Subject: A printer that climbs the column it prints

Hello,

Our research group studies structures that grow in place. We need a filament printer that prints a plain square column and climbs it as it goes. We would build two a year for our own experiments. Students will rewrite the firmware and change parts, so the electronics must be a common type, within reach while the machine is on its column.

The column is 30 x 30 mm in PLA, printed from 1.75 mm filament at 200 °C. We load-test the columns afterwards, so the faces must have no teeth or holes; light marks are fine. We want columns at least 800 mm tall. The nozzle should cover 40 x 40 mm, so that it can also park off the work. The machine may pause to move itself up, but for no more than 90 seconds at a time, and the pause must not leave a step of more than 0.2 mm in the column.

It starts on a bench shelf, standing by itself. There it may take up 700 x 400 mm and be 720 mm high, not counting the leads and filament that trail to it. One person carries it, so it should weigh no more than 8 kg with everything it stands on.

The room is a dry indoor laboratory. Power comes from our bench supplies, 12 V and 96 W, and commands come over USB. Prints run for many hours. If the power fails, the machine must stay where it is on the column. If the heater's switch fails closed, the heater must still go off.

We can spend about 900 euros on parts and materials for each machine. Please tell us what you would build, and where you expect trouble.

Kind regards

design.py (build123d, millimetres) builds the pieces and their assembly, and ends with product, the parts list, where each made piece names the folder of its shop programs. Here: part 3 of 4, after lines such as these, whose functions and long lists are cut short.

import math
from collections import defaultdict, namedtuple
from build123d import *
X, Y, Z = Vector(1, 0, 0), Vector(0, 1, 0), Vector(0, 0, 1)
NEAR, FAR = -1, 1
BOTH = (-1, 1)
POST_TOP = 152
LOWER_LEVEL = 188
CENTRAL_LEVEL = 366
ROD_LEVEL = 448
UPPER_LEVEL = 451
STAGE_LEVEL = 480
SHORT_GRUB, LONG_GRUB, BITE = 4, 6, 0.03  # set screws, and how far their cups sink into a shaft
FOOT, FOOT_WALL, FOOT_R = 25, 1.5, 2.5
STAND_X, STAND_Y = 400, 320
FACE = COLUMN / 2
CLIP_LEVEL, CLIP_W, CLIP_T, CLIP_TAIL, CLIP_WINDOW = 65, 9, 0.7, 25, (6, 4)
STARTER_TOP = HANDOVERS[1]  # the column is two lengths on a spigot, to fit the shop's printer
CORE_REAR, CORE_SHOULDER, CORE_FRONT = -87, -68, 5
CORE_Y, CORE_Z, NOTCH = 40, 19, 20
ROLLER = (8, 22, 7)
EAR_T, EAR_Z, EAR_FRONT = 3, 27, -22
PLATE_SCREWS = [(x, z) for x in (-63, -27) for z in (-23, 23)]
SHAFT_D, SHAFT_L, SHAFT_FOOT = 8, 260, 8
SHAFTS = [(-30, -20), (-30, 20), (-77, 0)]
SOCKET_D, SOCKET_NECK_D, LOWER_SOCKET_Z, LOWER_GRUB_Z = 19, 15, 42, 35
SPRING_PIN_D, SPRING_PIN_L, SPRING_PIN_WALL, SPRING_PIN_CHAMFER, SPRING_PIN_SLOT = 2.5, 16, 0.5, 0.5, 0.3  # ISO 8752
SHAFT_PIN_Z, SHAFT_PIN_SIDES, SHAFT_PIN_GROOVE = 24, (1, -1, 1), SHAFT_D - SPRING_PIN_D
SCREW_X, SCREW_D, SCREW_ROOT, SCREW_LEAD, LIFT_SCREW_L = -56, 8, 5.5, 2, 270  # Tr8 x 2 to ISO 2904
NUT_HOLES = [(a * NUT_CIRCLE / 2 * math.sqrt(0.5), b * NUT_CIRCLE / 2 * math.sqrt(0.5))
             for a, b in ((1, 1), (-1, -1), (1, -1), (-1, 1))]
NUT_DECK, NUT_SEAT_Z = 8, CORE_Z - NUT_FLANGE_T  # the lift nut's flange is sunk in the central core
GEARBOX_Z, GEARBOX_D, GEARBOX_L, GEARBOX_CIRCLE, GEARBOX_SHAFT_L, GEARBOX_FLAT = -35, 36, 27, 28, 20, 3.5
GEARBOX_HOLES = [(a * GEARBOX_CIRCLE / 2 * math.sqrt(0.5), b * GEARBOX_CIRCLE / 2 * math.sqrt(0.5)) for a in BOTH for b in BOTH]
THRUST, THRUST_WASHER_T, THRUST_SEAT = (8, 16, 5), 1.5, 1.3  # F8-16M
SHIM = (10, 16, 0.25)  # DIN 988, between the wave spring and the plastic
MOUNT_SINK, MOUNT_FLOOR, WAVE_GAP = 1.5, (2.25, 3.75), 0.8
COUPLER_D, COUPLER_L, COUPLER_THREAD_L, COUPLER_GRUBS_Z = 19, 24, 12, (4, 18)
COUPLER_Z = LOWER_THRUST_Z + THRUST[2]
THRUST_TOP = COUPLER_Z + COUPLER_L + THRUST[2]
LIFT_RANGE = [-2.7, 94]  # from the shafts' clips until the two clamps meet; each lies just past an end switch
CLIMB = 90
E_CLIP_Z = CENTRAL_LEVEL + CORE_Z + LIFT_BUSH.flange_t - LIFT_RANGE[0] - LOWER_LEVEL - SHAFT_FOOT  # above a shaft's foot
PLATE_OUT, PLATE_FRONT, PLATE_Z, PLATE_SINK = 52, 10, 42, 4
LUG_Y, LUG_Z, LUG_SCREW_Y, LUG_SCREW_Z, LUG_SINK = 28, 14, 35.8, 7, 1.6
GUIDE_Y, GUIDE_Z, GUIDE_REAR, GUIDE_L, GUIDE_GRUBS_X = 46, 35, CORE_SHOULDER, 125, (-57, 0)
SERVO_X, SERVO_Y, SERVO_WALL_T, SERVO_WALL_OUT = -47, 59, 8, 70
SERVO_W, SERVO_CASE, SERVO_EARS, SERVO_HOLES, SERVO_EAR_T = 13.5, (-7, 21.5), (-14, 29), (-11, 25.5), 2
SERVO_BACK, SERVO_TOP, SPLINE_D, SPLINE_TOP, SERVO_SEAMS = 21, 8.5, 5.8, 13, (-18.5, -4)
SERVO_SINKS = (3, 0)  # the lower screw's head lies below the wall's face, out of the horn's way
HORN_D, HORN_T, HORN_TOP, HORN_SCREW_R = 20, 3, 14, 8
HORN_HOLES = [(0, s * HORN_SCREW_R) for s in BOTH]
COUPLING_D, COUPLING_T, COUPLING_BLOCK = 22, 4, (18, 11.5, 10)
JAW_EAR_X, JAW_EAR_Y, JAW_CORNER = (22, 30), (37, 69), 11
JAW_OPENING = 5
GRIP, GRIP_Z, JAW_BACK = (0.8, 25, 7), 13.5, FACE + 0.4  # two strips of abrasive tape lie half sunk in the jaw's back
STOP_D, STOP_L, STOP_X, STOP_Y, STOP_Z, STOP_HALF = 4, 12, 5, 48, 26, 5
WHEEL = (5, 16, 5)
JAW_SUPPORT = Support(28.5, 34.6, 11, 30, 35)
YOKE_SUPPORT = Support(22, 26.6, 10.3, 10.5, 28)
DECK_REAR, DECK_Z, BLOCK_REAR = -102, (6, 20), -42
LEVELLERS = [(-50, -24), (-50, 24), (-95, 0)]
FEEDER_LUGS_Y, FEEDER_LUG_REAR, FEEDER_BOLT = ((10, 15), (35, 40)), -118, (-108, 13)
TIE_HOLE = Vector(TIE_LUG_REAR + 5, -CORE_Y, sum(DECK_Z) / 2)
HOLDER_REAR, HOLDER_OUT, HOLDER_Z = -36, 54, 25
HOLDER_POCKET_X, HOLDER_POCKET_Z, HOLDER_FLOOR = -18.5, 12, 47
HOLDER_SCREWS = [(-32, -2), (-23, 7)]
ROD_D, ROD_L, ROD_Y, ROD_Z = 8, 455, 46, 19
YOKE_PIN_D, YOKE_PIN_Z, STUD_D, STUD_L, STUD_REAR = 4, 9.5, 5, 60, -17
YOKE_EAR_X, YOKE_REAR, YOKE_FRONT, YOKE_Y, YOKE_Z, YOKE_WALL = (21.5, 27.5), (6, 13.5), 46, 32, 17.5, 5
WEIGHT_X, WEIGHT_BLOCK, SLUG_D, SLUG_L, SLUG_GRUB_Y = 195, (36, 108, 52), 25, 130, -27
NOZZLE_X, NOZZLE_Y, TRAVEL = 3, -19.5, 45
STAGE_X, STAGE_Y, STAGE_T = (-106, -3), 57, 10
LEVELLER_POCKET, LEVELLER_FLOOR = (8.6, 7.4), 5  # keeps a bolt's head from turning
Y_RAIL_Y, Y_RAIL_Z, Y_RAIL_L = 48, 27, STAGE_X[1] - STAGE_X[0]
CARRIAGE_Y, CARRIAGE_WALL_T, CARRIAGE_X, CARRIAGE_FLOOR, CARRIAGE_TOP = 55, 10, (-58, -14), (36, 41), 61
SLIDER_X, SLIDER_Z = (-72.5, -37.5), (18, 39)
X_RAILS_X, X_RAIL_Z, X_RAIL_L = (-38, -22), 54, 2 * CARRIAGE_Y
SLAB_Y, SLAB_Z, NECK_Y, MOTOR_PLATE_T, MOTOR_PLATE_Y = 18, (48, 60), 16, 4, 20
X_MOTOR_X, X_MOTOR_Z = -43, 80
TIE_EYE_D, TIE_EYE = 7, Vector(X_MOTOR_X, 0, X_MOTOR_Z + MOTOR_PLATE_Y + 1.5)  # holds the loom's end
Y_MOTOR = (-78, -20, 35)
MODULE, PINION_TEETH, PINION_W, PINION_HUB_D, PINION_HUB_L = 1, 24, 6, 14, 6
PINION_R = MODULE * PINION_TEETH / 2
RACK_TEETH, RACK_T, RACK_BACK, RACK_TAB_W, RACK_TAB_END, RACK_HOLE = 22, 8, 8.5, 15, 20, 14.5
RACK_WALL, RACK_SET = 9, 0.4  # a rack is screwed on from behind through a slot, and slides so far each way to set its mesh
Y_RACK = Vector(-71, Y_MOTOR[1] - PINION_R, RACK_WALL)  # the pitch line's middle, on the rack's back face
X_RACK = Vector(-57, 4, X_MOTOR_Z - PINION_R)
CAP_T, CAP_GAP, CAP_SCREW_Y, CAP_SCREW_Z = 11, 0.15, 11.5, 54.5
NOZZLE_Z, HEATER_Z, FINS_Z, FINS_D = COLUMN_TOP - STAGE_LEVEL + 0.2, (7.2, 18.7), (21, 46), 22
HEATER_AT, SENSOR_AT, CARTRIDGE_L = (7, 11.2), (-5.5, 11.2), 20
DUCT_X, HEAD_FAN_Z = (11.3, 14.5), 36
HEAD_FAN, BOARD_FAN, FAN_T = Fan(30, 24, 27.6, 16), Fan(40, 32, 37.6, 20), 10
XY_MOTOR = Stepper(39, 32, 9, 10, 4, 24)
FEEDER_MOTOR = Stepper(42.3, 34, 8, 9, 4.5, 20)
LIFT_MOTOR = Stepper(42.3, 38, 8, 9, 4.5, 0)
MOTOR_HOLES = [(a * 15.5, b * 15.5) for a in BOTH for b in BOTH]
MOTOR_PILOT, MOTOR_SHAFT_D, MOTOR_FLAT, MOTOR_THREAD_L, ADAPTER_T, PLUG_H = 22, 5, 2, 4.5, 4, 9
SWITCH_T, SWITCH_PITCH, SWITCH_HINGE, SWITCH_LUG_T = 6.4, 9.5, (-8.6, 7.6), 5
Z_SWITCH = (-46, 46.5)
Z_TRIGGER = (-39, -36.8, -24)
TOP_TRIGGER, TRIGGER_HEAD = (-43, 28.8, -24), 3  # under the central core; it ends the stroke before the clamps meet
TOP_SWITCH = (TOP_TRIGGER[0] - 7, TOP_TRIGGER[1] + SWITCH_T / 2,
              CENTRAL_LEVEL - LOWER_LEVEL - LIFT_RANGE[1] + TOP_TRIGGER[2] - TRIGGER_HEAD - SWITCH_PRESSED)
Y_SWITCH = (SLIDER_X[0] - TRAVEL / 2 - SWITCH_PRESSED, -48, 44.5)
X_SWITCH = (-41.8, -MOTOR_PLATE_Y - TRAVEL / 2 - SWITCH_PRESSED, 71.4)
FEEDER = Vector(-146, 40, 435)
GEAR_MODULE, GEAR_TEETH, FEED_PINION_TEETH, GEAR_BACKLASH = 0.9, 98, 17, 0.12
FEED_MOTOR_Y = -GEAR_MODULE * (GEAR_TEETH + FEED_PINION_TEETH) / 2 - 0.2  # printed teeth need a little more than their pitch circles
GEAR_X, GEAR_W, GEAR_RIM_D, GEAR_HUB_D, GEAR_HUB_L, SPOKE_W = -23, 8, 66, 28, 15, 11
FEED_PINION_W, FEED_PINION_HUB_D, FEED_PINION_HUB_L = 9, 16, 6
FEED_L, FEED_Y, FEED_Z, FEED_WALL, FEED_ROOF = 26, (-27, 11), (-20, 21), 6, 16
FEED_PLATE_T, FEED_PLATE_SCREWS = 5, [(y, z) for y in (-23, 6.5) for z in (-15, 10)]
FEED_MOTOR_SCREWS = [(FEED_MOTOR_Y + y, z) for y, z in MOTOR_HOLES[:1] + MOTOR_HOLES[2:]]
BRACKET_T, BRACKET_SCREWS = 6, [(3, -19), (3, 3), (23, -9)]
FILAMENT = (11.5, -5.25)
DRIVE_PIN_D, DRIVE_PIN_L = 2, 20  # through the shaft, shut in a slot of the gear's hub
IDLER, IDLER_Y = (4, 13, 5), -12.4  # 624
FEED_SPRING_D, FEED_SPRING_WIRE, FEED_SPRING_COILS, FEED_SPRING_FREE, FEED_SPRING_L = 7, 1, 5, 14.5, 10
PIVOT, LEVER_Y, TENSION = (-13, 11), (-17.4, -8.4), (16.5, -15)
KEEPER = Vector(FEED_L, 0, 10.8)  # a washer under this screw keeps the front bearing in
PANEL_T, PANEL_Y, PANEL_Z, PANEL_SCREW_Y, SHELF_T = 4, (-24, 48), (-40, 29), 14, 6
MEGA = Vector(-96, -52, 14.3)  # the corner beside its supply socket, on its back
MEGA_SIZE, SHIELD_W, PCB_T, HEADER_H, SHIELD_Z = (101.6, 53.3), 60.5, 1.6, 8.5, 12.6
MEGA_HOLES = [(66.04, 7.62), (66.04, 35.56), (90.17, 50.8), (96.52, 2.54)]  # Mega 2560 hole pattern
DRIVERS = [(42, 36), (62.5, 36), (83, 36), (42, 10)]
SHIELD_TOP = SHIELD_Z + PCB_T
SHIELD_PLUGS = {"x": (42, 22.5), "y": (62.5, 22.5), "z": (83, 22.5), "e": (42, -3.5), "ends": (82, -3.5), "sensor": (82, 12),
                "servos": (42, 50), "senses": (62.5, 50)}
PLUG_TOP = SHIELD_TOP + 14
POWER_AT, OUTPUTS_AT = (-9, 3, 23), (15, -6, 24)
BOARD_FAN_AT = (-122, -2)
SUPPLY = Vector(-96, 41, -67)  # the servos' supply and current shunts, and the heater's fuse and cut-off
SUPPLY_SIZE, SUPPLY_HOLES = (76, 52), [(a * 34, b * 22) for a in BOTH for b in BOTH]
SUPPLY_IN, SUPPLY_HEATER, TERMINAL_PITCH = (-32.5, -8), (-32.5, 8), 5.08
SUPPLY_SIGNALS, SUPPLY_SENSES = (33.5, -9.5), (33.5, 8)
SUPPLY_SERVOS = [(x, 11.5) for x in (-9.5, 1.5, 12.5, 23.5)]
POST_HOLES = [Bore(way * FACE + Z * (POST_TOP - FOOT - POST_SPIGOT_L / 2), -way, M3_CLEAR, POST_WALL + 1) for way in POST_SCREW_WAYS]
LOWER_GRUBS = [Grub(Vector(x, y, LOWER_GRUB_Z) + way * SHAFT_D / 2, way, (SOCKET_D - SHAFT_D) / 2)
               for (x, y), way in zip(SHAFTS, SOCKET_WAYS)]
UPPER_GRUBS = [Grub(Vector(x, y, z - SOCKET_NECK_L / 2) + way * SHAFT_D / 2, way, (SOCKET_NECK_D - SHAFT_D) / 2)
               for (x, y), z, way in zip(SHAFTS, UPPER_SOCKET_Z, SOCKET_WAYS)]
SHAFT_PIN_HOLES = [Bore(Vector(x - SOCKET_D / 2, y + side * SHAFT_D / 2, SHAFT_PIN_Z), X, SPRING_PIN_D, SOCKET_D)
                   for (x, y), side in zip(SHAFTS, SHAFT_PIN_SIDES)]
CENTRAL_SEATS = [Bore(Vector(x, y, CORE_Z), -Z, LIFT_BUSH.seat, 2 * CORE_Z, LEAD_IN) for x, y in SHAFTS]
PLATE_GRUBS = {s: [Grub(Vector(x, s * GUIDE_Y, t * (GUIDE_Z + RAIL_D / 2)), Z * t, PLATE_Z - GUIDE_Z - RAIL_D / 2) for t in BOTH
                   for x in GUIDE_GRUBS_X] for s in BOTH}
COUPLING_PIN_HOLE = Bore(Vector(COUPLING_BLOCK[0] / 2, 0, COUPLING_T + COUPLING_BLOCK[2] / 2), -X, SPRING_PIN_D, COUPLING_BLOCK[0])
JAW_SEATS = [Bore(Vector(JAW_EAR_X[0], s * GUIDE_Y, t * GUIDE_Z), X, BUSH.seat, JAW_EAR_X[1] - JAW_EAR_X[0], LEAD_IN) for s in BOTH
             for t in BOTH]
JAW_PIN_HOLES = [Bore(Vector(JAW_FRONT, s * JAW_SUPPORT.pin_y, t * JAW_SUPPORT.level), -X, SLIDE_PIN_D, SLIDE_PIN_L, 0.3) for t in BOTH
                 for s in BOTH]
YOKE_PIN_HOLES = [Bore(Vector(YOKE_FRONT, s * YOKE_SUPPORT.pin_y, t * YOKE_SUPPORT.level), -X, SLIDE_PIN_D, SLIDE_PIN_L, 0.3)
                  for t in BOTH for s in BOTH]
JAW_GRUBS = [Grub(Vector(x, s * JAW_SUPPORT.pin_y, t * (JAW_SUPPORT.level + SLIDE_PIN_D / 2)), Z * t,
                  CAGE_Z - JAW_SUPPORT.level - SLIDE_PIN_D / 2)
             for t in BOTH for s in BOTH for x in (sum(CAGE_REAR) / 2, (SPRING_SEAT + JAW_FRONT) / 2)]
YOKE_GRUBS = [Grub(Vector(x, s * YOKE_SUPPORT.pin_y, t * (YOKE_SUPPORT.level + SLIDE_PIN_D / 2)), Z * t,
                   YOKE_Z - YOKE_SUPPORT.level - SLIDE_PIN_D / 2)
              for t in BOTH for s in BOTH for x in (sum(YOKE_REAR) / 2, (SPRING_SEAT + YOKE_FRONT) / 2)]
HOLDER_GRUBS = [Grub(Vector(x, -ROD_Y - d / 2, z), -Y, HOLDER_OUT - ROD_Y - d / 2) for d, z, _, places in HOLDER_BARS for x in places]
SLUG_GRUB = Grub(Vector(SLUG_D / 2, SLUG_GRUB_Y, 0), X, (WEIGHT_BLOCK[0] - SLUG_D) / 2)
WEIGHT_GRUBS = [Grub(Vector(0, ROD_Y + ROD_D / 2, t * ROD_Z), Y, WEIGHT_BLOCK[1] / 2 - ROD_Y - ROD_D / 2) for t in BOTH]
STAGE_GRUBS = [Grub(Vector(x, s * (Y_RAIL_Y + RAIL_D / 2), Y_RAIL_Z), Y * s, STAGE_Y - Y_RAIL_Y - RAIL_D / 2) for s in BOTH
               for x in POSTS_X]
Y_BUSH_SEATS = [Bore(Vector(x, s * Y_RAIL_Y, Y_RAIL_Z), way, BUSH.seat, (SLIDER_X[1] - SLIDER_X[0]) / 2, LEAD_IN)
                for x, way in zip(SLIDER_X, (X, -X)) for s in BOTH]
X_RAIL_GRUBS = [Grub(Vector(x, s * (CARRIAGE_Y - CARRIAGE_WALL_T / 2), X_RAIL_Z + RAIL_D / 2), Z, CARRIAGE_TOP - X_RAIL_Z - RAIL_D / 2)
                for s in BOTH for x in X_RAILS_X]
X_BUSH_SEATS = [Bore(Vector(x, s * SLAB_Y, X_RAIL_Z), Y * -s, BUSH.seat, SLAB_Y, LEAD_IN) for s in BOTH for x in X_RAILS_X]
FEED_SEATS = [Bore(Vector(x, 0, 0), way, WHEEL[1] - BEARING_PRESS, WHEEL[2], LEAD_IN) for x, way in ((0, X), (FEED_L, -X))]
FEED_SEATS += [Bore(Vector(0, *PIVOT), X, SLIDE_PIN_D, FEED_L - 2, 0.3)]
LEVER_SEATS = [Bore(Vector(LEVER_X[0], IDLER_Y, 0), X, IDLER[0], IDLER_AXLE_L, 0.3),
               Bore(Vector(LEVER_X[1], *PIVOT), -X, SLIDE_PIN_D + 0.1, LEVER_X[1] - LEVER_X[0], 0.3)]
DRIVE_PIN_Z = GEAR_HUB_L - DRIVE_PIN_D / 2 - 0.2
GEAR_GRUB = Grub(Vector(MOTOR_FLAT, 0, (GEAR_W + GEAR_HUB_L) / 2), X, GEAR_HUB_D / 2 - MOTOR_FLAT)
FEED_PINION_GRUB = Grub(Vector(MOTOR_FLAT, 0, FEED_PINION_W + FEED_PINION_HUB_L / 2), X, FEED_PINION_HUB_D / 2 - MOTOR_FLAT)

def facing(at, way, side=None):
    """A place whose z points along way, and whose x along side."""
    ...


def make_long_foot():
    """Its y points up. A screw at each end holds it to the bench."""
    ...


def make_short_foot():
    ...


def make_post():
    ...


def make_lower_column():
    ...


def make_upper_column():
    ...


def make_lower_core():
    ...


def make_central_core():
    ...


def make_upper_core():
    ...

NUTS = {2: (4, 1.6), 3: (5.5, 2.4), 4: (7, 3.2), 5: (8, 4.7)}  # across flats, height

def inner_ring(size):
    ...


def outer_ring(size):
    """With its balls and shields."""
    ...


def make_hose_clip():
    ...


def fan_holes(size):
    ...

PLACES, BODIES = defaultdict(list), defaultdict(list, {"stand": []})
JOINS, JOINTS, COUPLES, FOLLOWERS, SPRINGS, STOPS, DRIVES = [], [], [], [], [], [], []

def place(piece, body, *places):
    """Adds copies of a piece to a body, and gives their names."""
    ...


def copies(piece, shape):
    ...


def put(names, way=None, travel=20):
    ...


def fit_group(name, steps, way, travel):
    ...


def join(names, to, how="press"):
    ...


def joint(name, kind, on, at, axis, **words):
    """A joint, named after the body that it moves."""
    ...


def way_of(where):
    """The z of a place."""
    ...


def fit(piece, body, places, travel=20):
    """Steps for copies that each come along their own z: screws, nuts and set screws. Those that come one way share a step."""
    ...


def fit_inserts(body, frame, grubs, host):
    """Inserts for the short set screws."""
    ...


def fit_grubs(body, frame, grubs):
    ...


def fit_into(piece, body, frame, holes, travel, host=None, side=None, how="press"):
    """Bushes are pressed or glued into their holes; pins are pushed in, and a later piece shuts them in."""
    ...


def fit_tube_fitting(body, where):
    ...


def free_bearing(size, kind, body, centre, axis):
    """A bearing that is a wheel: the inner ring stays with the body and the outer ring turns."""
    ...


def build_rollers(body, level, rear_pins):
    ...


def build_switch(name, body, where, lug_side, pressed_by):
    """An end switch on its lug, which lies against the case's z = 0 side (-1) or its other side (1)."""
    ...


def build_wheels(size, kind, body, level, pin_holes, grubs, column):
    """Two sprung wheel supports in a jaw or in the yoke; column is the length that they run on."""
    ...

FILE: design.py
def build_clamp(name, body, level, column):
    """Side plates with their servo screws and guide shafts, and the jaw that they draw against the column."""
    frame, steps, jaw_body = Pos(0, 0, level), [], f"{name} jaw"
    jaw, = place("Jaw", jaw_body, frame)
    strips = place("Grip strip", jaw_body, *[frame * Pos(FACE, 0, t * GRIP_Z) for t in BOTH])
    join(strips, jaw, "glue")  # by their own adhesive
    near_low, near_high, far_low, far_high = JAW_SEATS
    jaw_steps = [put([jaw]), put(strips, -X), *fit_into("Bush", jaw_body, frame, [near_high], 35, jaw),
                 *fit_into("Slotted bush", jaw_body, frame, [far_low], 35, jaw, Y),
                 *fit_into("Loose bush", jaw_body, frame, [near_low, far_high], 35, jaw)]
    for s in BOTH:
        piece = "Far side plate" if s == FAR else "Switch side plate" if name == "central" else "Near side plate"
        plate, = place(piece, body, frame)
        steps += fit_group(f"{name} {piece.lower()}", [put([plate]), *fit_inserts(body, frame, PLATE_GRUBS[s], plate)], Y * s, 20)
        steps += fit("Screw M3x14", body, [frame * facing((x, s * (PLATE_OUT - PLATE_SINK), z), Y * s) for x, z in PLATE_SCREWS])
        for t in BOTH:
            nuts = place("Nut M3", body, *[frame * facing((x, s * (CORE_Y - EAR_T), z), Y * -s, X)
                                           for x, z in PLATE_SCREWS if z * t > 0])
            steps.append({"put": nuts, "path": [Y * -s * 3.5, Z * t * 30]})
        steps += fit("Tapping screw 2.9x9.5", body, [frame * facing((PLATE_FRONT - LUG_SINK, s * LUG_SCREW_Y, t * LUG_SCREW_Z), X)
                                                     for t in BOTH])

        servo, turning = frame * facing((SERVO_X, s * SERVO_Y, 0), X, Z), f"{name} {'far' if s == FAR else 'near'} screw"
        case, output = place("Servo case", body, servo) + place("Servo output", turning, servo)
        joint(turning, "hinge", body, servo.position, X)
        steps.append(put([case, output], -X, 45))
        steps += fit("Pan screw M3x14", body, [servo * Pos(x, 0, SERVO_WALL_T - sink) for x, sink in zip(SERVO_HOLES, SERVO_SINKS)])
        steps += fit("Nut M3", body, [servo * facing((x, 0, -SERVO_EAR_T), -Z, Y) for x in SERVO_HOLES], 25)
        horn = frame * facing((SERVO_X, s * SERVO_Y, 0), X, Y * s)
        coupling = horn * Pos(0, 0, HORN_TOP)
        # the screw has no thrust bearing: the ball bearings of the servo's output take its pull
        steps += [put(place("Servo horn", turning, horn), X, 55), *fit("Horn screw", turning, [coupling])]
        # screw and coupling are pinned on the bench, and come off the horn again by two screws
        hub = place("Coupling", turning, coupling)
        screw, = place("Clamp screw", turning, coupling * Pos(0, 0, COUPLING_T))
        pin, = place("Spring pin", turning, coupling * facing((SPRING_PIN_L / 2, 0, COUPLING_PIN_HOLE.mouth.Z), X, Y))
        join([pin], screw)
        steps += fit_group(f"{turning} coupling", [put(hub), put([screw], X), put([pin], Y * s)], X, 55)
        steps += fit("Coupling screw", turning, [coupling * Pos(x, y, COUPLING_T) for x, y in HORN_HOLES])
        steps += [put(place("Guide shaft", body, *[facing((GUIDE_REAR, s * GUIDE_Y, level + t * GUIDE_Z), X) for t in BOTH]), X, 80),
                  *fit_grubs(body, frame, PLATE_GRUBS[s])]

        seat = frame * facing((JAW_EAR_X[1], s * SERVO_Y, 0), X, Y)
        nut, = place("Lead nut", jaw_body, seat)
        jaw_steps += [put([nut], X, 30), *fit("Pan screw M3x12", jaw_body, [seat * facing((x, y, JAW_EAR_X[0] - JAW_EAR_X[1]), -Z)
                                                                            for x, y in NUT_HOLES[:2]])]
        COUPLES.append({"follows": turning, "drive": f"{name} clamp", "ratio": -360 / SCREW_LEAD, "between": [screw, nut],
                        "unit": True})
        # At 30% efficiency a servo of 0.28 N m would stall at 264 N. Each is stopped by its own current at 137 N, which also squares
        # the jaw. The near servo is named for both, and the far screw follows it
        if s == NEAR:
            DRIVES.append({"joint": f"{name} clamp", "by": [case, output], "rated": 274, "peak": 528, "speed": 1.7})
    stops = fit("Stop screw", body, [frame * facing((STOP_X, s * STOP_Y, t * STOP_Z), Y * s) for s in BOTH for t in BOTH])
    # at a lead angle of 5 degrees the screws lock themselves in their nuts, but without power the grip fades as the
    # jaw's plastic creeps. Disc springs at the nuts must keep it up, and aren't in yet
    joint(f"{name} clamp", "slide", body, Vector(JAW_EAR_X[0], 0, level), X, moves=jaw_body, range=[0, JAW_OPENING],
          holds_by=[screw, nut])
    STOPS.append({"joint": f"{name} clamp", "at": JAW_OPENING, "between": [jaw, stops[0]["put"][0]]})
    jaw_steps += build_wheels(JAW_SUPPORT, "Jaw", jaw_body, level, JAW_PIN_HOLES, JAW_GRUBS, column)
    return steps + fit_group(jaw_body, jaw_steps, X, 60) + stops


def build_stepper(piece, body, turning, where):
    """A motor with its plug; its shaft stands at the angle of what it drives. Gives caps, stator, plug and shaft."""
    still, shaft = where
    return [*(place(f"{piece} {part}", body, still)[0] for part in ("caps", "stator", "plug")),
            *place(f"{piece} shaft", turning, shaft)]


def build_fan(piece, body, where, screw):
    name = piece.lower()
    parts = place(f"{piece} frame", body, where) + place(f"{piece} rotor", name, where)
    joint(name, "hinge", body, where.position, way_of(where))
    size = HEAD_FAN if piece == "Head fan" else BOARD_FAN
    return [put(parts, way_of(where), 25), *fit(screw, body, [where * Pos(x, y, FAN_T) for x, y in fan_holes(size)])]


def build_stand():
    long_foot, = place("Long foot", "stand", facing((-STAND_X / 2, 0, FOOT / 2), X, Y))
    short_feet = place("Short foot", "stand", *[facing((0, s * FOOT / 2, FOOT / 2), Y * s, X) for s in BOTH])
    post, = place("Post", "stand", Pos(0, 0, FOOT))
    join(short_feet + [post], long_foot, "weld")  # MIG fillets
    for foot in short_feet:
        join([post], foot, "weld")
    clip, = place("Hose clip", "stand", Pos(0, 0, CLIP_LEVEL))
    join([clip], post, "clamp")
    column = place("Lower column", "stand", Pos(0, 0, POST_TOP)) + place("Upper column", "stand", Pos(0, 0, STARTER_TOP))
    join(column[1:], column[0], "glue")
    welding = [put([long_foot]), *[put([foot], Y * s) for foot, s in zip(short_feet, BOTH)], put([post], Z)]
    screws = fit("Tapping screw 2.9x9.5", "stand", [facing(hole.mouth + Z * FOOT, -hole.way) for hole in POST_HOLES])
    return welding + [put([clip], Z, 100), put(column[:1], Z, 50), *screws, put(column[1:], Z, 50)]

def build_lower_carriage():
    frame = Pos(0, 0, LOWER_LEVEL)
    core, = place("Lower core", "frame", frame)
    face = frame * facing((SCREW_X, 0, GEARBOX_Z), Z, Y)
    motor = build_stepper("Lift motor", "frame", "lift screw", (face * Pos(0, 0, -GEARBOX_L - ADAPTER_T), face))
    gearbox, = place("Lift gearbox", "frame", face)
    coupler = face * Pos(0, 0, COUPLER_Z)
    grubs = [coupler * facing((tip + 6, 0, z), X) for tip, z in zip((GEARBOX_FLAT, SCREW_D / 2 - BITE), COUPLER_GRUBS_Z)]
    # the lift screw goes in with thread locker, like all screws in metal that turns
    screw = [put(place("Coupler", "lift screw", coupler)),
             put(place("Lift screw", "lift screw", coupler * Pos(0, 0, COUPLER_L - COUPLER_THREAD_L)), Z),
             *fit("Set screw M4x6", "lift screw", grubs[1:], 10)]
    lower, upper = [place("Thrust seat", "frame", where) + place("Thrust race", "lift screw", where)
                    for where in (coupler * Pos(0, 0, -THRUST[2]), face * facing(Z * THRUST_TOP, -Z))]
    drive = [put(motor + [gearbox]), put(place("Motor mount", "frame", face), Z, 25),
             put(place("Shim", "frame", face * Pos(0, 0, MOUNT_FLOOR[1])), Z),
             put(place("Wave spring", "frame", face * Pos(0, 0, MOUNT_FLOOR[1] + SHIM[2])), Z), put(lower, Z),
             *fit_group("lift screw", screw, Z, 20), put(upper, Z, LIFT_SCREW_L)]
    joint("lift screw", "hinge", "frame", face.position, Z)
    COUPLES.append({"follows": "lift screw", "drive": "lift", "ratio": 360 / SCREW_LEAD, "between": ["Lift screw-1", "Lead nut-1"],
                    "unit": True})
    # 0.2 N m, and 0.4 at peak, through 5.18:1 and a screw of 30% efficiency
    DRIVES.append({"joint": "lift", "by": [gearbox, motor[-1]], "rated": 800, "peak": 1600, "speed": 2})
    steps = [put([core]), *build_rollers("frame", LOWER_LEVEL, ("Long rear pin", "Rear pin")),
             *build_switch("top switch", "frame", frame * facing(TOP_SWITCH, -Y, X), -1, "Forming screw M3x12-1"),
             *fit_group("lift drive", drive, -Z, 330)]
    steps += fit("Screw M3x60", "frame", [frame * Pos(SCREW_X + x, y, CORE_Z) for x, y in GEARBOX_HOLES], 65)
    steps += fit("Set screw M4x6", "lift screw", grubs[:1], 20)  # last, when the thrust bearings have set the coupler's height
    steps.append(put(place("Lift shaft", "frame", *[frame * Pos(x, y, SHAFT_FOOT) for x, y in SHAFTS]), Z, 40))
    pins = place("Spring pin", "frame", *[frame * facing(hole.mouth + X * (SOCKET_D - SPRING_PIN_L) / 2, -X, Y * side)
                                          for hole, side in zip(SHAFT_PIN_HOLES, SHAFT_PIN_SIDES)])
    join(pins, core)
    steps += [put(pins, -X, 18), *fit_grubs("frame", frame, LOWER_GRUBS)]
    return steps + build_clamp("lower", "frame", LOWER_LEVEL, "Lower column-1")


def build_central_carriage():
    frame = Pos(0, 0, CENTRAL_LEVEL)
    core, = place("Central core", "central", frame)
    steps = [put([core]), *build_rollers("central", CENTRAL_LEVEL, ("Short rear pin",) * 2),
             *fit_into("Lift bush", "central", frame, CENTRAL_SEATS, 50, core)]
    steps.append(put(place("Lead nut", "central", frame * Pos(SCREW_X, 0, NUT_SEAT_Z)), Z))
    steps += fit("Pan screw M3x12", "central", [frame * facing((SCREW_X + x, y, NUT_SEAT_Z - NUT_DECK), -Z) for x, y in NUT_HOLES], 55)
    steps += fit("Forming screw M3x12", "central", [frame * facing(TOP_TRIGGER, -Z)])
    steps += build_clamp("central", "central", CENTRAL_LEVEL, "Upper column-1")
    return steps + build_switch("lift switch", "central", frame * facing((Z_SWITCH[0], SWITCH_T - CORE_Y, Z_SWITCH[1]), -Y, X), 1,
                                "Forming screw M3x12-2")


def build_lift_stop():
    """A clip on each shaft meets its bush's flange before the lift can crush its switch."""
    clips = place("E-clip", "frame", *[Pos(x, y, LOWER_LEVEL + SHAFT_FOOT + E_CLIP_Z) for x, y in SHAFTS])
    STOPS.append({"joint": "lift", "at": LIFT_RANGE[0], "between": [clips[0], "Lift bush-1"]})
    return [put(clips, -X, 12)]


def build_upper_carriage():
    frame, rods = Pos(0, 0, UPPER_LEVEL), Pos(0, 0, ROD_LEVEL)
    core, = place("Upper core", "frame", frame)
    steps = [put([core]), *fit_inserts("frame", frame, UPPER_GRUBS, core),
             *build_rollers("frame", UPPER_LEVEL, ("Rear pin", "Long rear pin")),
             *fit("Forming screw M3x12", "frame", [frame * facing(Z_TRIGGER, -Z)])]
    for s, holder in zip(BOTH, (rods, rods * Rot(180, 0, 0))):
        piece, = place("Rod holder", "frame", holder)
        steps += [put([piece], Y * s), *fit_inserts("frame", holder, HOLDER_GRUBS, piece)]
        steps += fit("Forming screw M3x20", "frame", [holder * facing((x, -HOLDER_FLOOR, z), -Y) for x, z in HOLDER_SCREWS], 30)
        bars = place("Weight rod", "frame", *[holder * facing((HOLDER_REAR, -ROD_Y, t * ROD_Z), X) for t in BOTH])
        bars += place("Yoke pin", "frame", *[holder * facing((STUD_REAR, -ROD_Y, t * YOKE_PIN_Z), X) for t in BOTH])
        bars += place("Stud", "frame", holder * facing((STUD_REAR, -ROD_Y, 0), -X))
        steps += [put(bars, X, 45), *fit_grubs("frame", holder, HOLDER_GRUBS)]
    # the nuts on either side of its ears set how hard the yoke's wheels press
    steps += fit("Nut M5", "frame", [rods * facing((YOKE_EAR_X[0] - NUTS[5][1], s * ROD_Y, 0), X, Y) for s in BOTH], 30)
    yoke, = place("Yoke", "frame", rods)
    wheels = build_wheels(YOKE_SUPPORT, "Yoke", "frame", ROD_LEVEL, YOKE_PIN_HOLES, YOKE_GRUBS, "Upper column-1")
    steps += fit_group("yoke", [put([yoke]), *wheels], X, ROD_L)
    steps += fit("Nut M5", "frame", [rods * facing((YOKE_EAR_X[1], s * ROD_Y, 0), X, Y) for s in BOTH], 20)
    return steps


def build_counterweight():
    weight = Pos(WEIGHT_X, 0, ROD_LEVEL)
    piece, = place("Weight block", "counterweight", weight)
    sliding = [put([piece]), *fit_inserts("counterweight", weight, WEIGHT_GRUBS, piece)]
    sliding.append(put(place("Slug", "counterweight", weight * facing((0, -SLUG_L / 2, 0), Y)), -Y, SLUG_L))
    steps = fit_group("counterweight", sliding + fit_grubs("counterweight", weight, [SLUG_GRUB]), X, 260)
    locks = fit_grubs("counterweight", weight, WEIGHT_GRUBS)
    rearmost = YOKE_FRONT + WEIGHT_BLOCK[0] / 2 - WEIGHT_X
    joint("counterweight", "slide", "frame", weight.position, X, range=[rearmost, 200], comes_out=True,
          holds_by=[locks[0]["put"][0], "Weight rod-4"])
    STOPS.append({"joint": "counterweight", "at": rearmost, "between": [piece, "Yoke-1"]})
    return steps + locks


def build_feeder():
    frame = Pos(FEEDER)
    along = frame * facing((0, 0, 0), X, Z) * Rot(0, 0, 90 - 360 * 73.5 / GEAR_TEETH)  # a gap of the gear faces the pinion
    housing, = place("Feeder housing", "frame", frame)
    shaft, = place("Feeder shaft", "feeder", along)
    steps = [put([housing]), put([shaft], -X, 35)]
    for x, way in ((0, -X), (FEED_L - WHEEL[2], X)):
        where = frame * facing((x, 0, 0), X)
        inner, outer = place("Wheel inner ring", "feeder", where) + place("Wheel outer ring", "frame", where)
        join([outer], housing)
        steps.append(put([inner, outer], way, 35))
    steps += fit("Washer M3", "frame", [frame * facing(KEEPER, X)]) + fit("Tapping screw 2.9x6.5", "frame",
                                                                          [frame * facing(KEEPER + X * 0.5, X)])

    lever, = place("Idler lever", "idler lever", frame)
    rings = free_bearing(IDLER, "Idler", "idler lever", FEEDER + Vector(FILAMENT[0], IDLER_Y, 0), X)
    axle = fit_into("Idler axle", "idler lever", frame, LEVER_SEATS[:1], 20)
    steps += fit_group("idler lever", [put([lever]), put(rings, Y, 20), *axle], -Y, 30) + fit_into("Pivot pin", "frame", frame,
                                                                                                   FEED_SEATS[2:], 30)
    joint("idler lever", "hinge", "frame", FEEDER + Vector(FILAMENT[0], *PIVOT), -X, range=[0, 2])
    STOPS.append({"joint": "idler lever", "at": 0, "between": [lever, housing]})
    foot = FEEDER + Vector(TENSION[0], FEED_Y[1], TENSION[1])
    spring, = place("Feeder spring", "frame", facing(foot, Y))
    SPRINGS.append({"copy": spring, "from": ["frame", foot], "to": ["idler lever", foot + Y * FEED_SPRING_L]})
    steps += [put([spring], Y), *fit("Washer M3", "idler lever", [facing(foot + Y * FEED_SPRING_L, Y)]),
              *fit("Tension screw", "idler lever", [facing(foot + Y * (FEED_SPRING_L + 0.5), Y)], 45)]

    steps += [put(place("Feeder plate", "frame", frame), -X, 35),
              *fit("Tapping screw 2.9x13", "frame", [frame * facing((-FEED_PLATE_T, y, z), -X) for y, z in FEED_PLATE_SCREWS])]
    face = Vector(0, FEED_MOTOR_Y, 0)
    turned = 360 * 8 / FEED_PINION_TEETH  # a tooth of the pinion faces the gear, and its set screw faces away
    flat = Y.rotate(Axis.X, turned)
    motor = build_stepper("Feeder motor", "frame", "feeder pinion", (frame * facing(face, -X, Z), frame * facing(face, -X, flat)))
    steps += [put(motor, X, 30),
              *fit("Screw M3x8", "frame", [frame * facing((-FEED_PLATE_T, y, z), -X) for y, z in FEED_MOTOR_SCREWS])]
    pinion_place, gear_place = frame * facing(face + X * (GEAR_X - (FEED_PINION_W - GEAR_W) / 2), X, flat), along * Pos(0, 0, GEAR_X)
    pinion, gear = place("Feeder pinion", "feeder pinion", pinion_place) + place("Feeder gear", "feeder", gear_place)
    steps += fit("Drive pin", "feeder", [gear_place * facing((0, -DRIVE_PIN_L / 2, DRIVE_PIN_Z), Y)], 15)
    steps += [put([pinion], -X), *fit_grubs("feeder pinion", pinion_place, [FEED_PINION_GRUB]), put([gear], -X, 30),
              *fit_grubs("feeder", gear_place, [GEAR_GRUB])]
    joint("feeder", "hinge", "frame", FEEDER, X)
    joint("feeder pinion", "hinge", "frame", FEEDER + face, X)
    COUPLES.append({"follows": "feeder pinion", "drive": "feeder", "ratio": -GEAR_TEETH / FEED_PINION_TEETH,
                    "between": [pinion, gear]})
    DRIVES.append({"joint": "feeder", "by": [motor[0], motor[-1]], "rated": 0.65, "peak": 1.3, "speed": 120})

    # the bracket is bolted to the deck first, and the feeder then hung under it
    top, bolt = FEED_Z[1] + BRACKET_T, Vector(FEEDER_BOLT[0], 0, UPPER_LEVEL + FEEDER_BOLT[1])
    outlet = frame * Pos(*FILAMENT, top)
    bracket, insert = place("Feeder bracket", "frame", frame) + place("Insert M6", "frame", outlet)
    join([insert], bracket)  # melted in
    hanging = [put([bracket], -X, 30), put([insert], Z), *fit("Bolt M4x35", "frame", [facing(bolt + Y * FEEDER_LUGS_Y[0][0], -Y)], 40)]
    hanging += fit("Nut M4", "frame", [facing(bolt + Y * FEEDER_LUGS_Y[1][1], Y)]) + fit_group("feeder", steps, -X, 50)
    hanging += fit("Forming screw M3x12", "frame", [frame * Pos(x, y, top) for x, y in BRACKET_SCREWS])
    return hanging + [fit_tube_fitting("frame", outlet)]


def build_axis_drive(name, body, face, way, socket, rack, toward, along, offset, pinion_at):
    """An XY motor and its pinion. The rack lies toward that side of it, and its middle gap lies offset along the travel."""
    turn = offset / PINION_R % (2 * math.pi / PINION_TEETH)
    flat = -(toward * math.cos(turn) + along * math.sin(turn))
    motor = build_stepper("XY motor", body, f"{name} pinion", (facing(face, way, socket), facing(face, way, flat)))
    where = facing(*pinion_at, flat)
    pinion, = place("Pinion", f"{name} pinion", where)
    joint(f"{name} pinion", "hinge", body, face, toward.cross(along))
    COUPLES.append({"follows": f"{name} pinion", "drive": name, "ratio": -180 / math.pi / PINION_R, "between": [pinion, rack]})
    DRIVES.append({"joint": name, "by": [motor[0], motor[-1]], "rated": 7, "peak": 14, "speed": 60})  # 0.17 N m on a 12 mm radius
    screws = [facing(face, way, socket) * Pos(a, b, MOTOR_PLATE_T) for a, b in MOTOR_HOLES]
    grub = where * facing((MOTOR_FLAT + 5, 0, PINION_W + PINION_HUB_L / 2), X)
    return [put(motor, -way, 50), *fit("Countersunk screw M3x8", body, screws), put([pinion], way, 25),
            *fit("Set screw M3x5", f"{name} pinion", [grub], 8)]


def fit_rack_screw(body, rack):
    """It is tightened with the rack pushed up to its pinion."""
    return [step for piece, lift in (("Washer M3", 0), ("Rack screw", 0.5))
            for step in fit(piece, body, [rack * facing((0, -RACK_HOLE, -RACK_WALL - lift), -Z)])]


def build_stage():
    stage, y_origin, x_origin = Vector(0, 0, STAGE_LEVEL), Vector(NOZZLE_X, 0, STAGE_LEVEL), Vector(NOZZLE_X, NOZZLE_Y, STAGE_LEVEL)
    joint("y", "slide", "frame", y_origin + Vector(sum(SLIDER_X) / 2, 0, Y_RAIL_Z), X, moves="y carriage",
          range=[-TRAVEL / 2 - NOZZLE_X, TRAVEL / 2 - NOZZLE_X])
    joint("x", "slide", "y carriage", x_origin + Vector(sum(X_RAILS_X) / 2, 0, X_RAIL_Z), Y, moves="x carriage",
          range=[-TRAVEL / 2 - NOZZLE_Y, TRAVEL / 2 - NOZZLE_Y])
    racks = Pos(stage + Y_RACK), facing(y_origin + X_RACK, X, Y)
    y_rack, x_rack = place("Rack", "frame", racks[0]) + place("Rack", "y carriage", racks[1])

    head = Pos(x_origin)
    x_carriage, = place("X carriage", "x carriage", head)
    # the bushes are set in epoxy, which cures with the two rails through them
    x_steps = [put([x_carriage]), *fit_into("Stage bush", "x carriage", head, X_BUSH_SEATS, 20, x_carriage, how="glue")]
    face = x_origin + Vector(X_MOTOR_X, 0, X_MOTOR_Z)
    x_steps += build_axis_drive("x", "x carriage", face, -X, Z, x_rack, -Z, Y, X_RACK.Y - NOZZLE_Y,
                                (face + X * (X_RACK.X + (RACK_T + PINION_W) / 2 - X_MOTOR_X), -X))
    hot_end = [place(piece, "x carriage", head)[0] for piece in ("Heat sink", "Heat break", "Heater block", "Nozzle")]
    hot_end += place("Heater cartridge", "x carriage", head * facing((HEATER_AT[0], -CARTRIDGE_L / 2, HEATER_AT[1]), Y))
    hot_end += place("Thermistor", "x carriage", head * facing((SENSOR_AT[0], -6, SENSOR_AT[1]), Y))
    cap, = place("Hot end cap", "x carriage", head)
    x_steps += [put(hot_end, X, 30), put([cap], X), *fit("Forming screw M3x20", "x carriage",
                                                         [head * facing((CAP_T, s * CAP_SCREW_Y, CAP_SCREW_Z), X) for s in BOTH], 25)]
    join(hot_end[:1], cap, "clamp")
    join(hot_end[:1], x_carriage, "clamp")
    duct, = place("Fan duct", "x carriage", head)
    join([duct], hot_end[0], "clamp")
    x_steps += [put([duct], X, 30), *build_fan("Head fan", "x carriage", head * facing((DUCT_X[1], 0, HEAD_FAN_Z), X, Y),
                                               "Head fan screw")]
    x_steps.append(fit_tube_fitting("x carriage", head * Pos(0, 0, SLAB_Z[1])))

    bridge = Pos(y_origin)
    y_carriage, = place("Y carriage", "y carriage", bridge)
    y_steps = [put([y_carriage]), *fit_into("Bush", "y carriage", bridge, Y_BUSH_SEATS[::2], 40, y_carriage),
               *fit_into("Slotted bush", "y carriage", bridge, Y_BUSH_SEATS[1::2], 40, y_carriage, Y),
               *fit_inserts("y carriage", bridge, X_RAIL_GRUBS, y_carriage)]
    y_steps += [put([x_rack], Z, 30), *fit_rack_screw("y carriage", racks[1])]
    face = y_origin + Vector(Y_MOTOR)
    y_steps += build_axis_drive("y", "y carriage", face, -Z, -X, y_rack, -Y, X, Y_RACK.X - face.X,
                                (face + Z * (Y_RACK.Z + RACK_T - PINION_W - 0.5 - Y_MOTOR[2]), Z))
    y_steps += fit_group("x carriage", x_steps, Z, 70)
    y_steps += [put(place("X rail", "y carriage", *[bridge * facing((x, -CARRIAGE_Y, X_RAIL_Z), Y) for x in X_RAILS_X]), -Y, 115),
                *fit_grubs("y carriage", bridge, X_RAIL_GRUBS)]
    y_steps += build_switch("x switch", "y carriage", bridge * facing(X_SWITCH, -X, Z), 1, x_carriage)

    base = Pos(stage)
    steps = [put(place("Stage base", "frame", base)),
             *fit("Bolt M4x35", "frame", [base * Pos(x, y, LEVELLER_FLOOR) for x, y in LEVELLERS], 45)]
    deck = [UPPER_LEVEL + z for z in DECK_Z]
    for level in (STAGE_LEVEL, deck[1] + NUTS[4][1]):  # one nut locks each levelling bolt to the base, the next sets its height
        steps += fit("Nut M4", "frame", [facing((x, y, level), -Z) for x, y in LEVELLERS], 35)
    steps += [put([y_rack], Z), *fit_rack_screw("frame", racks[0]),
              *build_switch("y switch", "frame", base * facing(Y_SWITCH, -Y, -Z), -1, y_carriage)]
    steps += fit_group("y carriage", y_steps, Z, 60)
    steps += [put(place("Y rail", "frame", *[base * facing((STAGE_X[0], s * Y_RAIL_Y, Y_RAIL_Z), X) for s in BOTH]), X, 110),
              *fit_grubs("frame", base, STAGE_GRUBS)]
    return fit_group("stage", steps, Z, 40) + fit("Nut M4", "frame", [facing((x, y, deck[0]), -Z) for x, y in LEVELLERS], 10)


CONTROLLER = Pos(0, 0, LOWER_LEVEL) * facing(MEGA, -X, Y)
SUPPLY_PLACE = Pos(0, 0, LOWER_LEVEL) * facing(SUPPLY, -X, -Y)


def build_controller():
    frame = Pos(0, 0, LOWER_LEVEL)
    steps = [put(place("Board bracket", "frame", frame), -X),
             *fit("Tapping screw 2.9x13", "frame", [frame * facing((CORE_REAR - PANEL_T, s * PANEL_SCREW_Y, 0), -X) for s in BOTH])]
    mega = [place(piece, "frame", CONTROLLER)[0] for piece in ("Mega board", "Mega sockets", "Mega USB socket")]
    steps += [put(mega, -X, 60), *fit("Tapping screw 2.9x9.5", "frame", [CONTROLLER * Pos(x, y, PCB_T) for x, y in MEGA_HOLES])]
    shield = [place(piece, "frame", CONTROLLER)[0] for piece in ("Shield sockets", "Shield board", "Power terminal", "Output terminal",
                                                                 "Shield fuses")]
    sockets = [CONTROLLER * Pos(x, y, SHIELD_TOP + HEADER_H) for x, y in DRIVERS]
    drivers, sinks = place("Driver", "frame", *sockets), place("Driver heat sink", "frame", *sockets)
    join(drivers, shield[0])  # the drivers, the shield and the USB lead are plugged in
    for sink, driver in zip(sinks, drivers):
        join([sink], driver, "glue")  # by its adhesive pad
    plug = place("USB plug", "frame", CONTROLLER)
    join(mega[1:], mega[0], "solder")
    join(shield[:1] + shield[2:], shield[1], "solder")
    join(shield[:1], mega[1])
    join(plug, mega[2])
    steps += [put(shield + drivers + sinks, -X, 50), put(plug, -Y), put(place("Servo supply", "frame", SUPPLY_PLACE), -X)]
    steps += fit("Tapping screw 2.9x9.5", "frame", [SUPPLY_PLACE * Pos(x, y, PCB_T) for x, y in SUPPLY_HOLES])
    return steps + build_fan("Board fan", "frame", frame * Pos(*BOARD_FAN_AT, PANEL_Z[1]), "Tapping screw 2.9x16")


def build_all():
    """The order of assembly of the whole."""
    # The robot is set on the column from above, and one shut jaw always holds it there. The climb is the central carriage's place on
    # the column, and its jaw keeps that. It has no motor of its own: with this jaw open and the lower one shut, the lift runs back
    # and draws the carriage up by as much, while the frame stands still.
    joint("climb", "slide", "stand", Vector(0, 0, CENTRAL_LEVEL), Z, moves="central", range=[0, CLIMB], comes_out=True,
          holds_by=["Grip strip-1", "Upper column-1"], after={"central clamp": JAW_OPENING})
    joint("lift", "slide", "central", Vector(SCREW_X, 0, CENTRAL_LEVEL), Z, moves="frame", range=LIFT_RANGE,
          after={"lower clamp": JAW_OPENING})
    STOPS.append({"joint": "lift", "at": LIFT_RANGE[1], "between": ["Near side plate-1", "Switch side plate-1"]})
    stand, central, lower = build_stand(), build_central_carriage(), build_lower_carriage()
    robot = lower + fit_group("central carriage", central, Z, 140) + build_lift_stop()
    robot += fit_group("upper carriage", build_upper_carriage(), Z, 60) + fit_grubs("frame", Pos(0, 0, UPPER_LEVEL), UPPER_GRUBS)
    robot += build_stage() + build_feeder() + build_controller()
    return stand + fit_group("robot", robot, Z, 410) + build_counterweight()


# Cables: a point is a body and a place, and at the ends also a way

# The loom is tied to the X carriage and to the upper core. It arches 235 mm between the two; the travel's far corner takes 200.
LOOM_D, LOOM_LAY, LOOM_TWIST, WRAP_PITCH, WRAP_LAY = 10, 3, 35, 22, 4.6
HEAD_EYE = Vector(NOZZLE_X, NOZZLE_Y, STAGE_LEVEL) + TIE_EYE - X * MOTOR_PLATE_T / 2
HEAD_TIE, LOOM_TIE = HEAD_EYE + Z * 16, TIE_HOLE + Vector(0, -LOOM_D / 2 - 1, UPPER_LEVEL)
LOOM = [("x carriage", (-26, -21, 599), (-1, 0, 0)), ("x carriage", HEAD_TIE), ("y carriage", (-81, -8, 594)),
        ("y carriage", (-124, 5, 578)), ("frame", (-150, 2, 551)), ("frame", (-151, -16, 521)), ("frame", (-134, -37, 494)),
        ("frame", LOOM_TIE, (0.35, -0.12, -1)), ("frame", (-106, -63, 409)), ("frame", (-110, -72, 352)), ("frame", (-123, -85, 280)),
        ("frame", (-131, -98, 207))]
# The hot block's leads rise against the fan duct, inside the base's far post and rail, and are tied above the top fin
LEADS_Y, LEADS_TIE = HEAD_FAN.side / 2 + 1, Vector(3, NECK_Y + 1, FINS_Z[1] + 0.6)
AT_TIE = 7  # the point at which the stage's and the feeder's leads join it
TRAIL = [("frame", (-141, -128, 139)), ("stand", (-168, -165, 95)), ("stand", (-205, -210, 25)), ("stand", (-250, -255, 4))]
MOTOR_LEAD, PULSE_LEAD, POWER_WIRE, SIGNAL_WIRE = 2.8, 3, 1.8, 1.1
RED, ORANGE, BROWN, YELLOW, GREEN = "#d8341a plastic", "#d9722c plastic", "#6b3a22 plastic", "#d9d935 plastic", "#2e8f7a plastic"
BLACK, PALE, WRAP = "black plastic", "#e9e6dc plastic", "#d6c8c4 plastic"


def cable(d, finish, *points):
    """Where no way is given, the cable runs from the point before toward the point after."""
    spots = [Vector(point[1]) for point in points]
    legs = [(after - before).normalized() for before, after in zip(spots, spots[1:])]
    ways = [Vector(point[2]) if len(point) > 2 else before + after
            for point, before, after in zip(points, legs[:1] + legs, legs + legs[-1:])]
    return {"d": d, "finish": finish, "through": [[point[0], spot, way.normalized()] for point, spot, way in zip(points, spots, ways)]}


def end(body, where, at, way):
    """A cable's end, from a place and a way in a piece's coordinates."""
    spot = (where * Pos(*at)).position
    return body, spot, (where * Pos(Vector(at) + way)).position - spot


def cable_tie(body, *corners):
    ways = [after - before for before, after in zip(corners[-1:] + corners, corners[1:] + corners[:1])]
    points = [(body, corner, way) for corner, way in zip(corners, ways)]
    return cable(1, PALE, *points, points[0])


def shifted(points, by):
    return [(body, Vector(at) + by) for body, at in points]


def in_loom(clock, first):
    """The way of one lead through the spiral wrap, from one of its points down."""
    points = []
    for k, (body, at, way) in enumerate(cable(LOOM_D, WRAP, *LOOM)["through"]):
        side = way.cross(Y).normalized().rotate(Axis((0, 0, 0), way), clock + LOOM_TWIST * k)
        points.append((body, at + side * LOOM_LAY, way))
    return points[first:]


def between_turns():
    through, points = cable(LOOM_D, WRAP, *LOOM)["through"], []
    for (body, start, way_in), (_, stop, way_out) in zip(through, through[1:]):
        reach = (stop - start).length / 3
        leg = Edge.make_bezier(start, start + way_in * reach, stop - way_out * reach, stop)
        steps = 4 * max(1, round(leg.length / WRAP_PITCH))
        for k in range(steps):
            way = leg.tangent_at(k / steps)
            side = way.cross(Y).normalized().rotate(Axis((0, 0, 0), way), 90 * k)
            points.append((body, leg.position_at(k / steps) + side * WRAP_LAY,
                           way * 4 * leg.length / steps + way.cross(side) * 2 * math.pi * WRAP_LAY))
    return points


def to_shield(at, drop):
    """From the foot of the loom, a slack loop and then straight into a plug or terminal of the shield."""
    _, spot, way = end("frame", CONTROLLER, at, -Z)
    return [("frame", (-136 - drop / 4, -92, 176 - drop)), ("frame", (-152 - drop / 4, -66, 168 - drop / 2)),
            ("frame", spot + Vector(-20, -14, -2)), ("frame", spot, way)]


def shield_plug(name, pin=0):
    return SHIELD_PLUGS[name][0] + pin, SHIELD_PLUGS[name][1], PLUG_TOP


def shield_output(way):
    """The six ways of D10, D9 and D8."""
    x, low, high = OUTPUTS_AT
    return x, high - (way + 0.5) * (high - low) / 6, SHIELD_TOP + 10


def shield_inlet(way):
    """The four ways of the two 12 V inputs."""
    x, low, high = POWER_AT
    return end("frame", CONTROLLER, (x, low + (way + 0.5) * (high - low) / 4, SHIELD_TOP + 6), X)


def from_block(head, x, y, z, tied):
    """A lead of the hot block: a quarter turn upward, along the fan duct to its place in the tie, and out past the cap."""
    tie = LEADS_TIE + X * tied
    return [end("x carriage", head, at, way) for at, way in (((x, y, z), Y), ((x, LEADS_Y, z + LEADS_Y - y), Z),
                                                             ((x, LEADS_Y, FINS_Z[0] + 4), Z), (tie, Z + Y * 0.2),
                                                             (tie + Vector(3, 4, 20), Z))]


def motor_end(piece, copy, body, size):
    return end(body, PLACES[f"{piece} plug"][copy], (size.side / 2 + PLUG_H, 0, 4.5 - size.length), X)

def build_cables():
    head = Pos(NOZZLE_X, NOZZLE_Y, STAGE_LEVEL)
    cables = [cable(LOOM_D, WRAP, *LOOM)]

    # feed tube, 6 x 3 PTFE, and filament
    fittings = [end(body, PLACES["Tube fitting"][copy], (0, 0, 13.6), way)
                for copy, body, way in ((1, "frame", Z), (0, "x carriage", -Z))]
    cables.append(cable(6, "#d8dcb4 plastic", fittings[0], ("frame", (-146, 35, 548)), ("frame", (-126, 25, 610)),
                        ("y carriage", (-73, 8, 637)), ("x carriage", (-16, -13, 612)), fittings[1]))
    cables.append(cable(1.75, YELLOW, ("stand", (-330, -130, 1), (1, 0.7, 0)), ("stand", (-275, -90, 70)), ("stand", (-234, -60, 172)),
                        ("frame", (-182, -10, 258)), ("frame", (-148, 20, 320)),
                        ("frame", (-136, 33, 385)), end("frame", Pos(FEEDER), (*FILAMENT, FEED_Z[0]), Z)))

    # motors
    cables.append(cable(MOTOR_LEAD, RED, motor_end("XY motor", 0, "x carriage", XY_MOTOR), *in_loom(180, 0),
                        *to_shield(shield_plug("x"), 16)))
    cables.append(cable(MOTOR_LEAD, RED, motor_end("XY motor", 1, "y carriage", XY_MOTOR), ("y carriage", (-124, -23, 544)),
                        ("frame", (-137, -35, 526)), ("frame", (-127, -46, 495)), *in_loom(120, AT_TIE),
                        *to_shield(shield_plug("y"), 22)))
    cables.append(cable(MOTOR_LEAD, BLACK, motor_end("Feeder motor", 0, "frame", FEEDER_MOTOR), ("frame", (-117, -24, 482)),
                        ("frame", (-119, -41, 479)), *in_loom(240, AT_TIE), *to_shield(shield_plug("e"), 4)))
    cables.append(cable(MOTOR_LEAD, BLACK, motor_end("Lift motor", 0, "frame", LIFT_MOTOR), ("frame", (-66, 62, 87)),
                        ("frame", (-96, 88, 94)), ("frame", (-138, 86, 122)), ("frame", (-154, 58, 154)),
                        ("frame", (-144, 36, 176)), end("frame", CONTROLLER, shield_plug("z"), -Z)))

    # heater, thermistor and fans, two wires each
    rise = [("x carriage", (14, 7, 535)), ("x carriage", (12, -4, 567)), ("x carriage", (-2, -15, 592))]
    for pole, s in enumerate(BOTH):
        heater = from_block(head, HEATER_AT[0] + s, CARTRIDGE_L / 2, HEATER_AT[1], 1.5 + s)
        cables.append(cable(POWER_WIRE, RED, *heater, *shifted(rise[1:], X * s),
                            *(in_loom(60, 0) if pole else between_turns()), *to_shield(shield_output(4 + pole), 12 + 2 * s)))
        sensor = from_block(head, SENSOR_AT[0] + 0.6 * s, 9, SENSOR_AT[1], 0.6 * s - 1.7)
        cables.append(cable(SIGNAL_WIRE, PALE, *sensor, *shifted(rise[1:], Vector(0.6 * s, 2, 1)),
                            *in_loom(10 * s, 0), *to_shield(shield_plug("sensor", 1.3 * s), 8 + s)))
        fan = end("x carriage", head, (DUCT_X[1] + 3 + 0.6 * s, HEAD_FAN.side / 2, HEAD_FAN_Z + 7), Y)
        cables.append(cable(SIGNAL_WIRE, (RED, BLACK)[pole], fan, *shifted(rise, Vector(3 + 0.6 * s, -1, 1)), *in_loom(30 + 10 * s, 0),
                            *to_shield(shield_output(2 + pole), 6 + s)))
        fan = end("frame", PLACES["Board fan frame"][0], (-12 + 0.6 * s, -BOARD_FAN.side / 2, 3), -Y)
        cables.append(cable(SIGNAL_WIRE, (RED, "#2a3fa8 plastic")[pole], fan, ("frame", (-136 + s, -36, 214)),
                            end("frame", CONTROLLER, shield_output(pole), -Z)))

    # end switches: the common and the normally closed tag; the top switch is near enough to do without the loom
    switches = [("central", (YELLOW, GREEN), [("central", (-64, -33, 395)), ("central", (-84, -40, 400)),
                                              ("central", (-102, -57, 388))], AT_TIE + 2),
                ("frame", (YELLOW, GREEN), [("frame", (-68, 28, 218)), ("frame", (-92, 30, 223)), ("frame", (-134, 31, 218))], None),
                ("y carriage", (RED, BLACK), [("y carriage", (-58, -74, 555)), ("y carriage", (-90, -72, 554)),
                                              ("frame", (-112, -62, 526)), ("frame", (-118, -53, 492))], AT_TIE),
                ("frame", (RED, BLACK), [("frame", (-123, -51, 505))], AT_TIE)]
    for k, (where, (body, colours, way, first)) in enumerate(zip(PLACES["Switch tags"], switches)):
        for pole, s in enumerate(BOTH):
            tag, pin = end(body, where, (8 * s, -9.3, SWITCH_T / 2), -Y), shield_plug("ends", 3 * k - 4.5 + 0.7 * s)
            onward = [*in_loom(275 + 18 * k + 5 * s, first), *to_shield(pin, 1 + k + s / 2)] if first else [
                end("frame", CONTROLLER, pin, -Z)]
            cables.append(cable(SIGNAL_WIRE, colours[pole], tag, *shifted(way, Z * -1.2 * s), *onward))

    # servos; the central pair hangs in loops for the lift's stroke
    routes = [[("central", (-75, -60, 344)), ("central", (-104, -61, 325)), ("frame", (-105, -52, 262)), ("frame", (-128, -48, 228)),
               ("frame", (-166, -12, 190)), ("frame", (-146, 22, 140))],
              [("central", (-72, 59, 335)), ("frame", (-100, 62, 270)), ("frame", (-132, 64, 200)), ("frame", (-136, 52, 143))],
              [("frame", (-71, -62, 163)), ("frame", (-92, -60, 146)), ("frame", (-122, -25, 138)), ("frame", (-122, 9, 134))],
              [("frame", (-72, 63, 164)), ("frame", (-100, 76, 156)), ("frame", (-121, 64, 140))]]
    for where, route, socket in zip(PLACES["Servo case"], routes, (2, 1, 3, 0)):
        for core, colour in zip((-1, 0, 1), (BROWN, RED, ORANGE)):  # ground, 5 V, pulse
            start = end(route[0][0], where, (SERVO_CASE[0] - 1, core * SIGNAL_WIRE, 4 - SERVO_BACK), -X)
            pin = end("frame", SUPPLY_PLACE, (SUPPLY_SERVOS[socket][0] + core * TERMINAL_PITCH / 2, SUPPLY_SERVOS[socket][1], PCB_T),
                      -Z)
            cables.append(cable(SIGNAL_WIRE, colour, start, *shifted(route, Vector(-0.8, -0.8, 0) * core), pin))
    for plug, socket, way in (("servos", SUPPLY_SIGNALS, [(-138, -8, 138), (-124, 3, 114)]),
                              ("senses", SUPPLY_SENSES, [(-140, 9, 136), (-126, 9, 120)])):
        cables.append(cable(PULSE_LEAD, ORANGE, end("frame", CONTROLLER, shield_plug(plug), Z), *[("frame", at) for at in way],
                            end("frame", SUPPLY_PLACE, (*socket, PCB_T), -Z)))

    # 12 V: one pair to the shield's 5 A input, one to the servo supply, and from there the heater's to the 11 A input; USB
    foot, beside = Vector(LOOM[-1][1]), Vector(-3.4, 0, 4.8)
    sleeve = shifted(TRAIL[::-1], beside) + [("frame", foot + Vector(-6, -11, -25)), ("frame", foot + Vector(-7.2, -2.8, 12))]
    cables.append(cable(7, WRAP, *sleeve))
    under = [("frame", (-124, -80, 172)), ("frame", (-128, -58, 141)), ("frame", (-144, 0, 126)), ("frame", (-126, 64, 122))]
    for pole, (s, colour) in enumerate(zip(BOTH, (RED, BLACK))):
        inlet, outlet = (end("frame", SUPPLY_PLACE, (x, y - s * TERMINAL_PITCH / 2, PCB_T), -Z) for x, y in (SUPPLY_IN, SUPPLY_HEATER))
        for side, onward in ((-1, [shield_inlet(pole)]), (1, [*shifted(under, Vector(s, -s, -5 - s)), inlet])):
            apart = Vector(-s, side, 0)
            cables.append(cable(POWER_WIRE, colour, *shifted(sleeve, apart), ("frame", foot + apart + Vector(-5, 13, 23)),
                                ("frame", foot + apart + Vector(6, 19, 4)), *onward))
        _, spot, way = shield_inlet(2 + pole)
        cables.append(cable(POWER_WIRE, colour, ("frame", spot, -way), *shifted(under, Vector(s, -s, 1 - s)), outlet))
    cables.append(cable(4.5, BLACK, *TRAIL[::-1], end("frame", CONTROLLER, (-40, 38, PCB_T + 5.25), X)))

    # ties, so that no plug carries a lead: USB to the supply lead, that to the loom, the loom to the upper core and the X carriage
    middle, across = Vector(TRAIL[0][1]) + beside / 2, beside.normalized()
    wide = across.cross(Vector(TRAIL[0][1]) - Vector(TRAIL[1][1])).normalized()
    cables.append(cable_tie("frame", *[middle + across * a + wide * b for a, b in ((7, 0), (2, 4), (-5.8, 0), (2, -4))]))
    middle = foot + Vector(-2.2, -0.2, 6)
    cables.append(cable_tie("frame", *[middle + Vector(x, y).rotate(Axis.Z, 26) for x, y in ((9, 0), (3, 5.7), (-9, 0), (3, -5.7))]))
    round_lug = ((5.8, 0), (0.8, 5.5), (0, 11), (-5.6, 11.8), (-6, 2), (-1, -5.7))
    cables.append(cable_tie("frame", *[LOOM_TIE + Vector(x, y) for x, y in round_lug]))
    cables.append(cable_tie("x carriage", *[HEAD_EYE + Vector(s * 2.8, 0, 1) for s in BOTH],
                            *[HEAD_TIE + at for at in (Vector(2, -5.7, 0), Z * 5.7, Vector(-2, 5.7, 0))]))
    round_sink = [Vector(5.2, 0, LEADS_TIE.Z).rotate(Axis.Z, angle) for angle in (150, 210, 270, 340)]
    round_leads = [LEADS_TIE + Vector(x, y) for x, y in ((4, -1), (2.5, 1.6), (-1.8, 1.4), (-4, -1))]
    cables.append(cable_tie("x carriage", *[head.position + at for at in round_sink + round_leads]))
    return cables


def made(name, material, finish, **words):
    return {name: {"folder": name.lower().replace(" ", "_"), "material": material, "finish": finish, **words}}


def unit(sold_as, parts):
    """The pieces of one bought unit, each with its material, finish, grams and, if it has them, threads."""
    return {name: {"bought": sold_as, "material": material, "finish": finish, "grams": grams, **({"threads": rest[0]} if rest else {})}
            for name, (material, finish, grams, *rest) in parts.items()}


def tapped(d, pitch, places, top, bottom):
    return [{"male": False, "d": d, "pitch": pitch, "from": [x, y, top], "to": [x, y, bottom]} for x, y in places]


def forming(sold_as, length, finish="blackened steel", d=3, pitch=0.5):
    """A screw that forms its own thread in a printed pilot hole, where it then sits stiffly."""
    return {"bought": sold_as, "material": "steel", "finish": finish,
            "threads": [{"male": True, "d": d, "pitch": -pitch, "from": [0, 0, 0], "to": [0, 0, -length]}]}


def motor_pieces(piece, sold_as, caps_finish, grams, threads):
    caps, stator, shaft = grams
    return unit(sold_as, {f"{piece} caps": ("die-cast aluminium", caps_finish, caps, threads),
                          f"{piece} stator": ("laminated steel", "black paint", stator),
                          f"{piece} shaft": ("stainless steel 303", "ground steel", shaft),
                          f"{piece} plug": ("PA6", "white plastic", 1)})


IVORY, GREY, BLUE, WHITE = "#e6e6d2 plastic", "#a3a8a2 plastic", "#1f5cb8 plastic", "#f3f1e4 plastic"
SCREW_SET = "lead screw Tr8 x 2 with flanged brass nut, threaded throughout, cut to length, the short ones with a 2.5 cross hole"
LIFT_UNIT = "geared stepper motor NEMA 17, 42 x 38, 0.4 N m, 1.7 A, planetary gearbox 5.18:1, D shaft 8"

if __name__ == "__main__":
    order = build_all()
    assembly = Compound(children=[
        *copies("Long foot", make_long_foot()),  # Long foot
        *copies("Short foot", make_short_foot()),  # Short foot
        *copies("Post", make_post()),  # Post
        *copies("Hose clip", make_hose_clip()),  # Hose clip
        *copies("Lower column", make_lower_column()),  # Lower column
        *copies("Upper column", make_upper_column()),  # Upper column
        *copies("Lower core", make_lower_core()),  # Lower core
        *copies("Central core", make_central_core()),  # Central core
        *copies("Upper core", make_upper_core()),  # Upper core
        *copies("Roller inner ring", inner_ring(ROLLER)),  # Roller inner ring
        *copies("Roller outer ring", outer_ring(ROLLER)),  # Roller outer ring
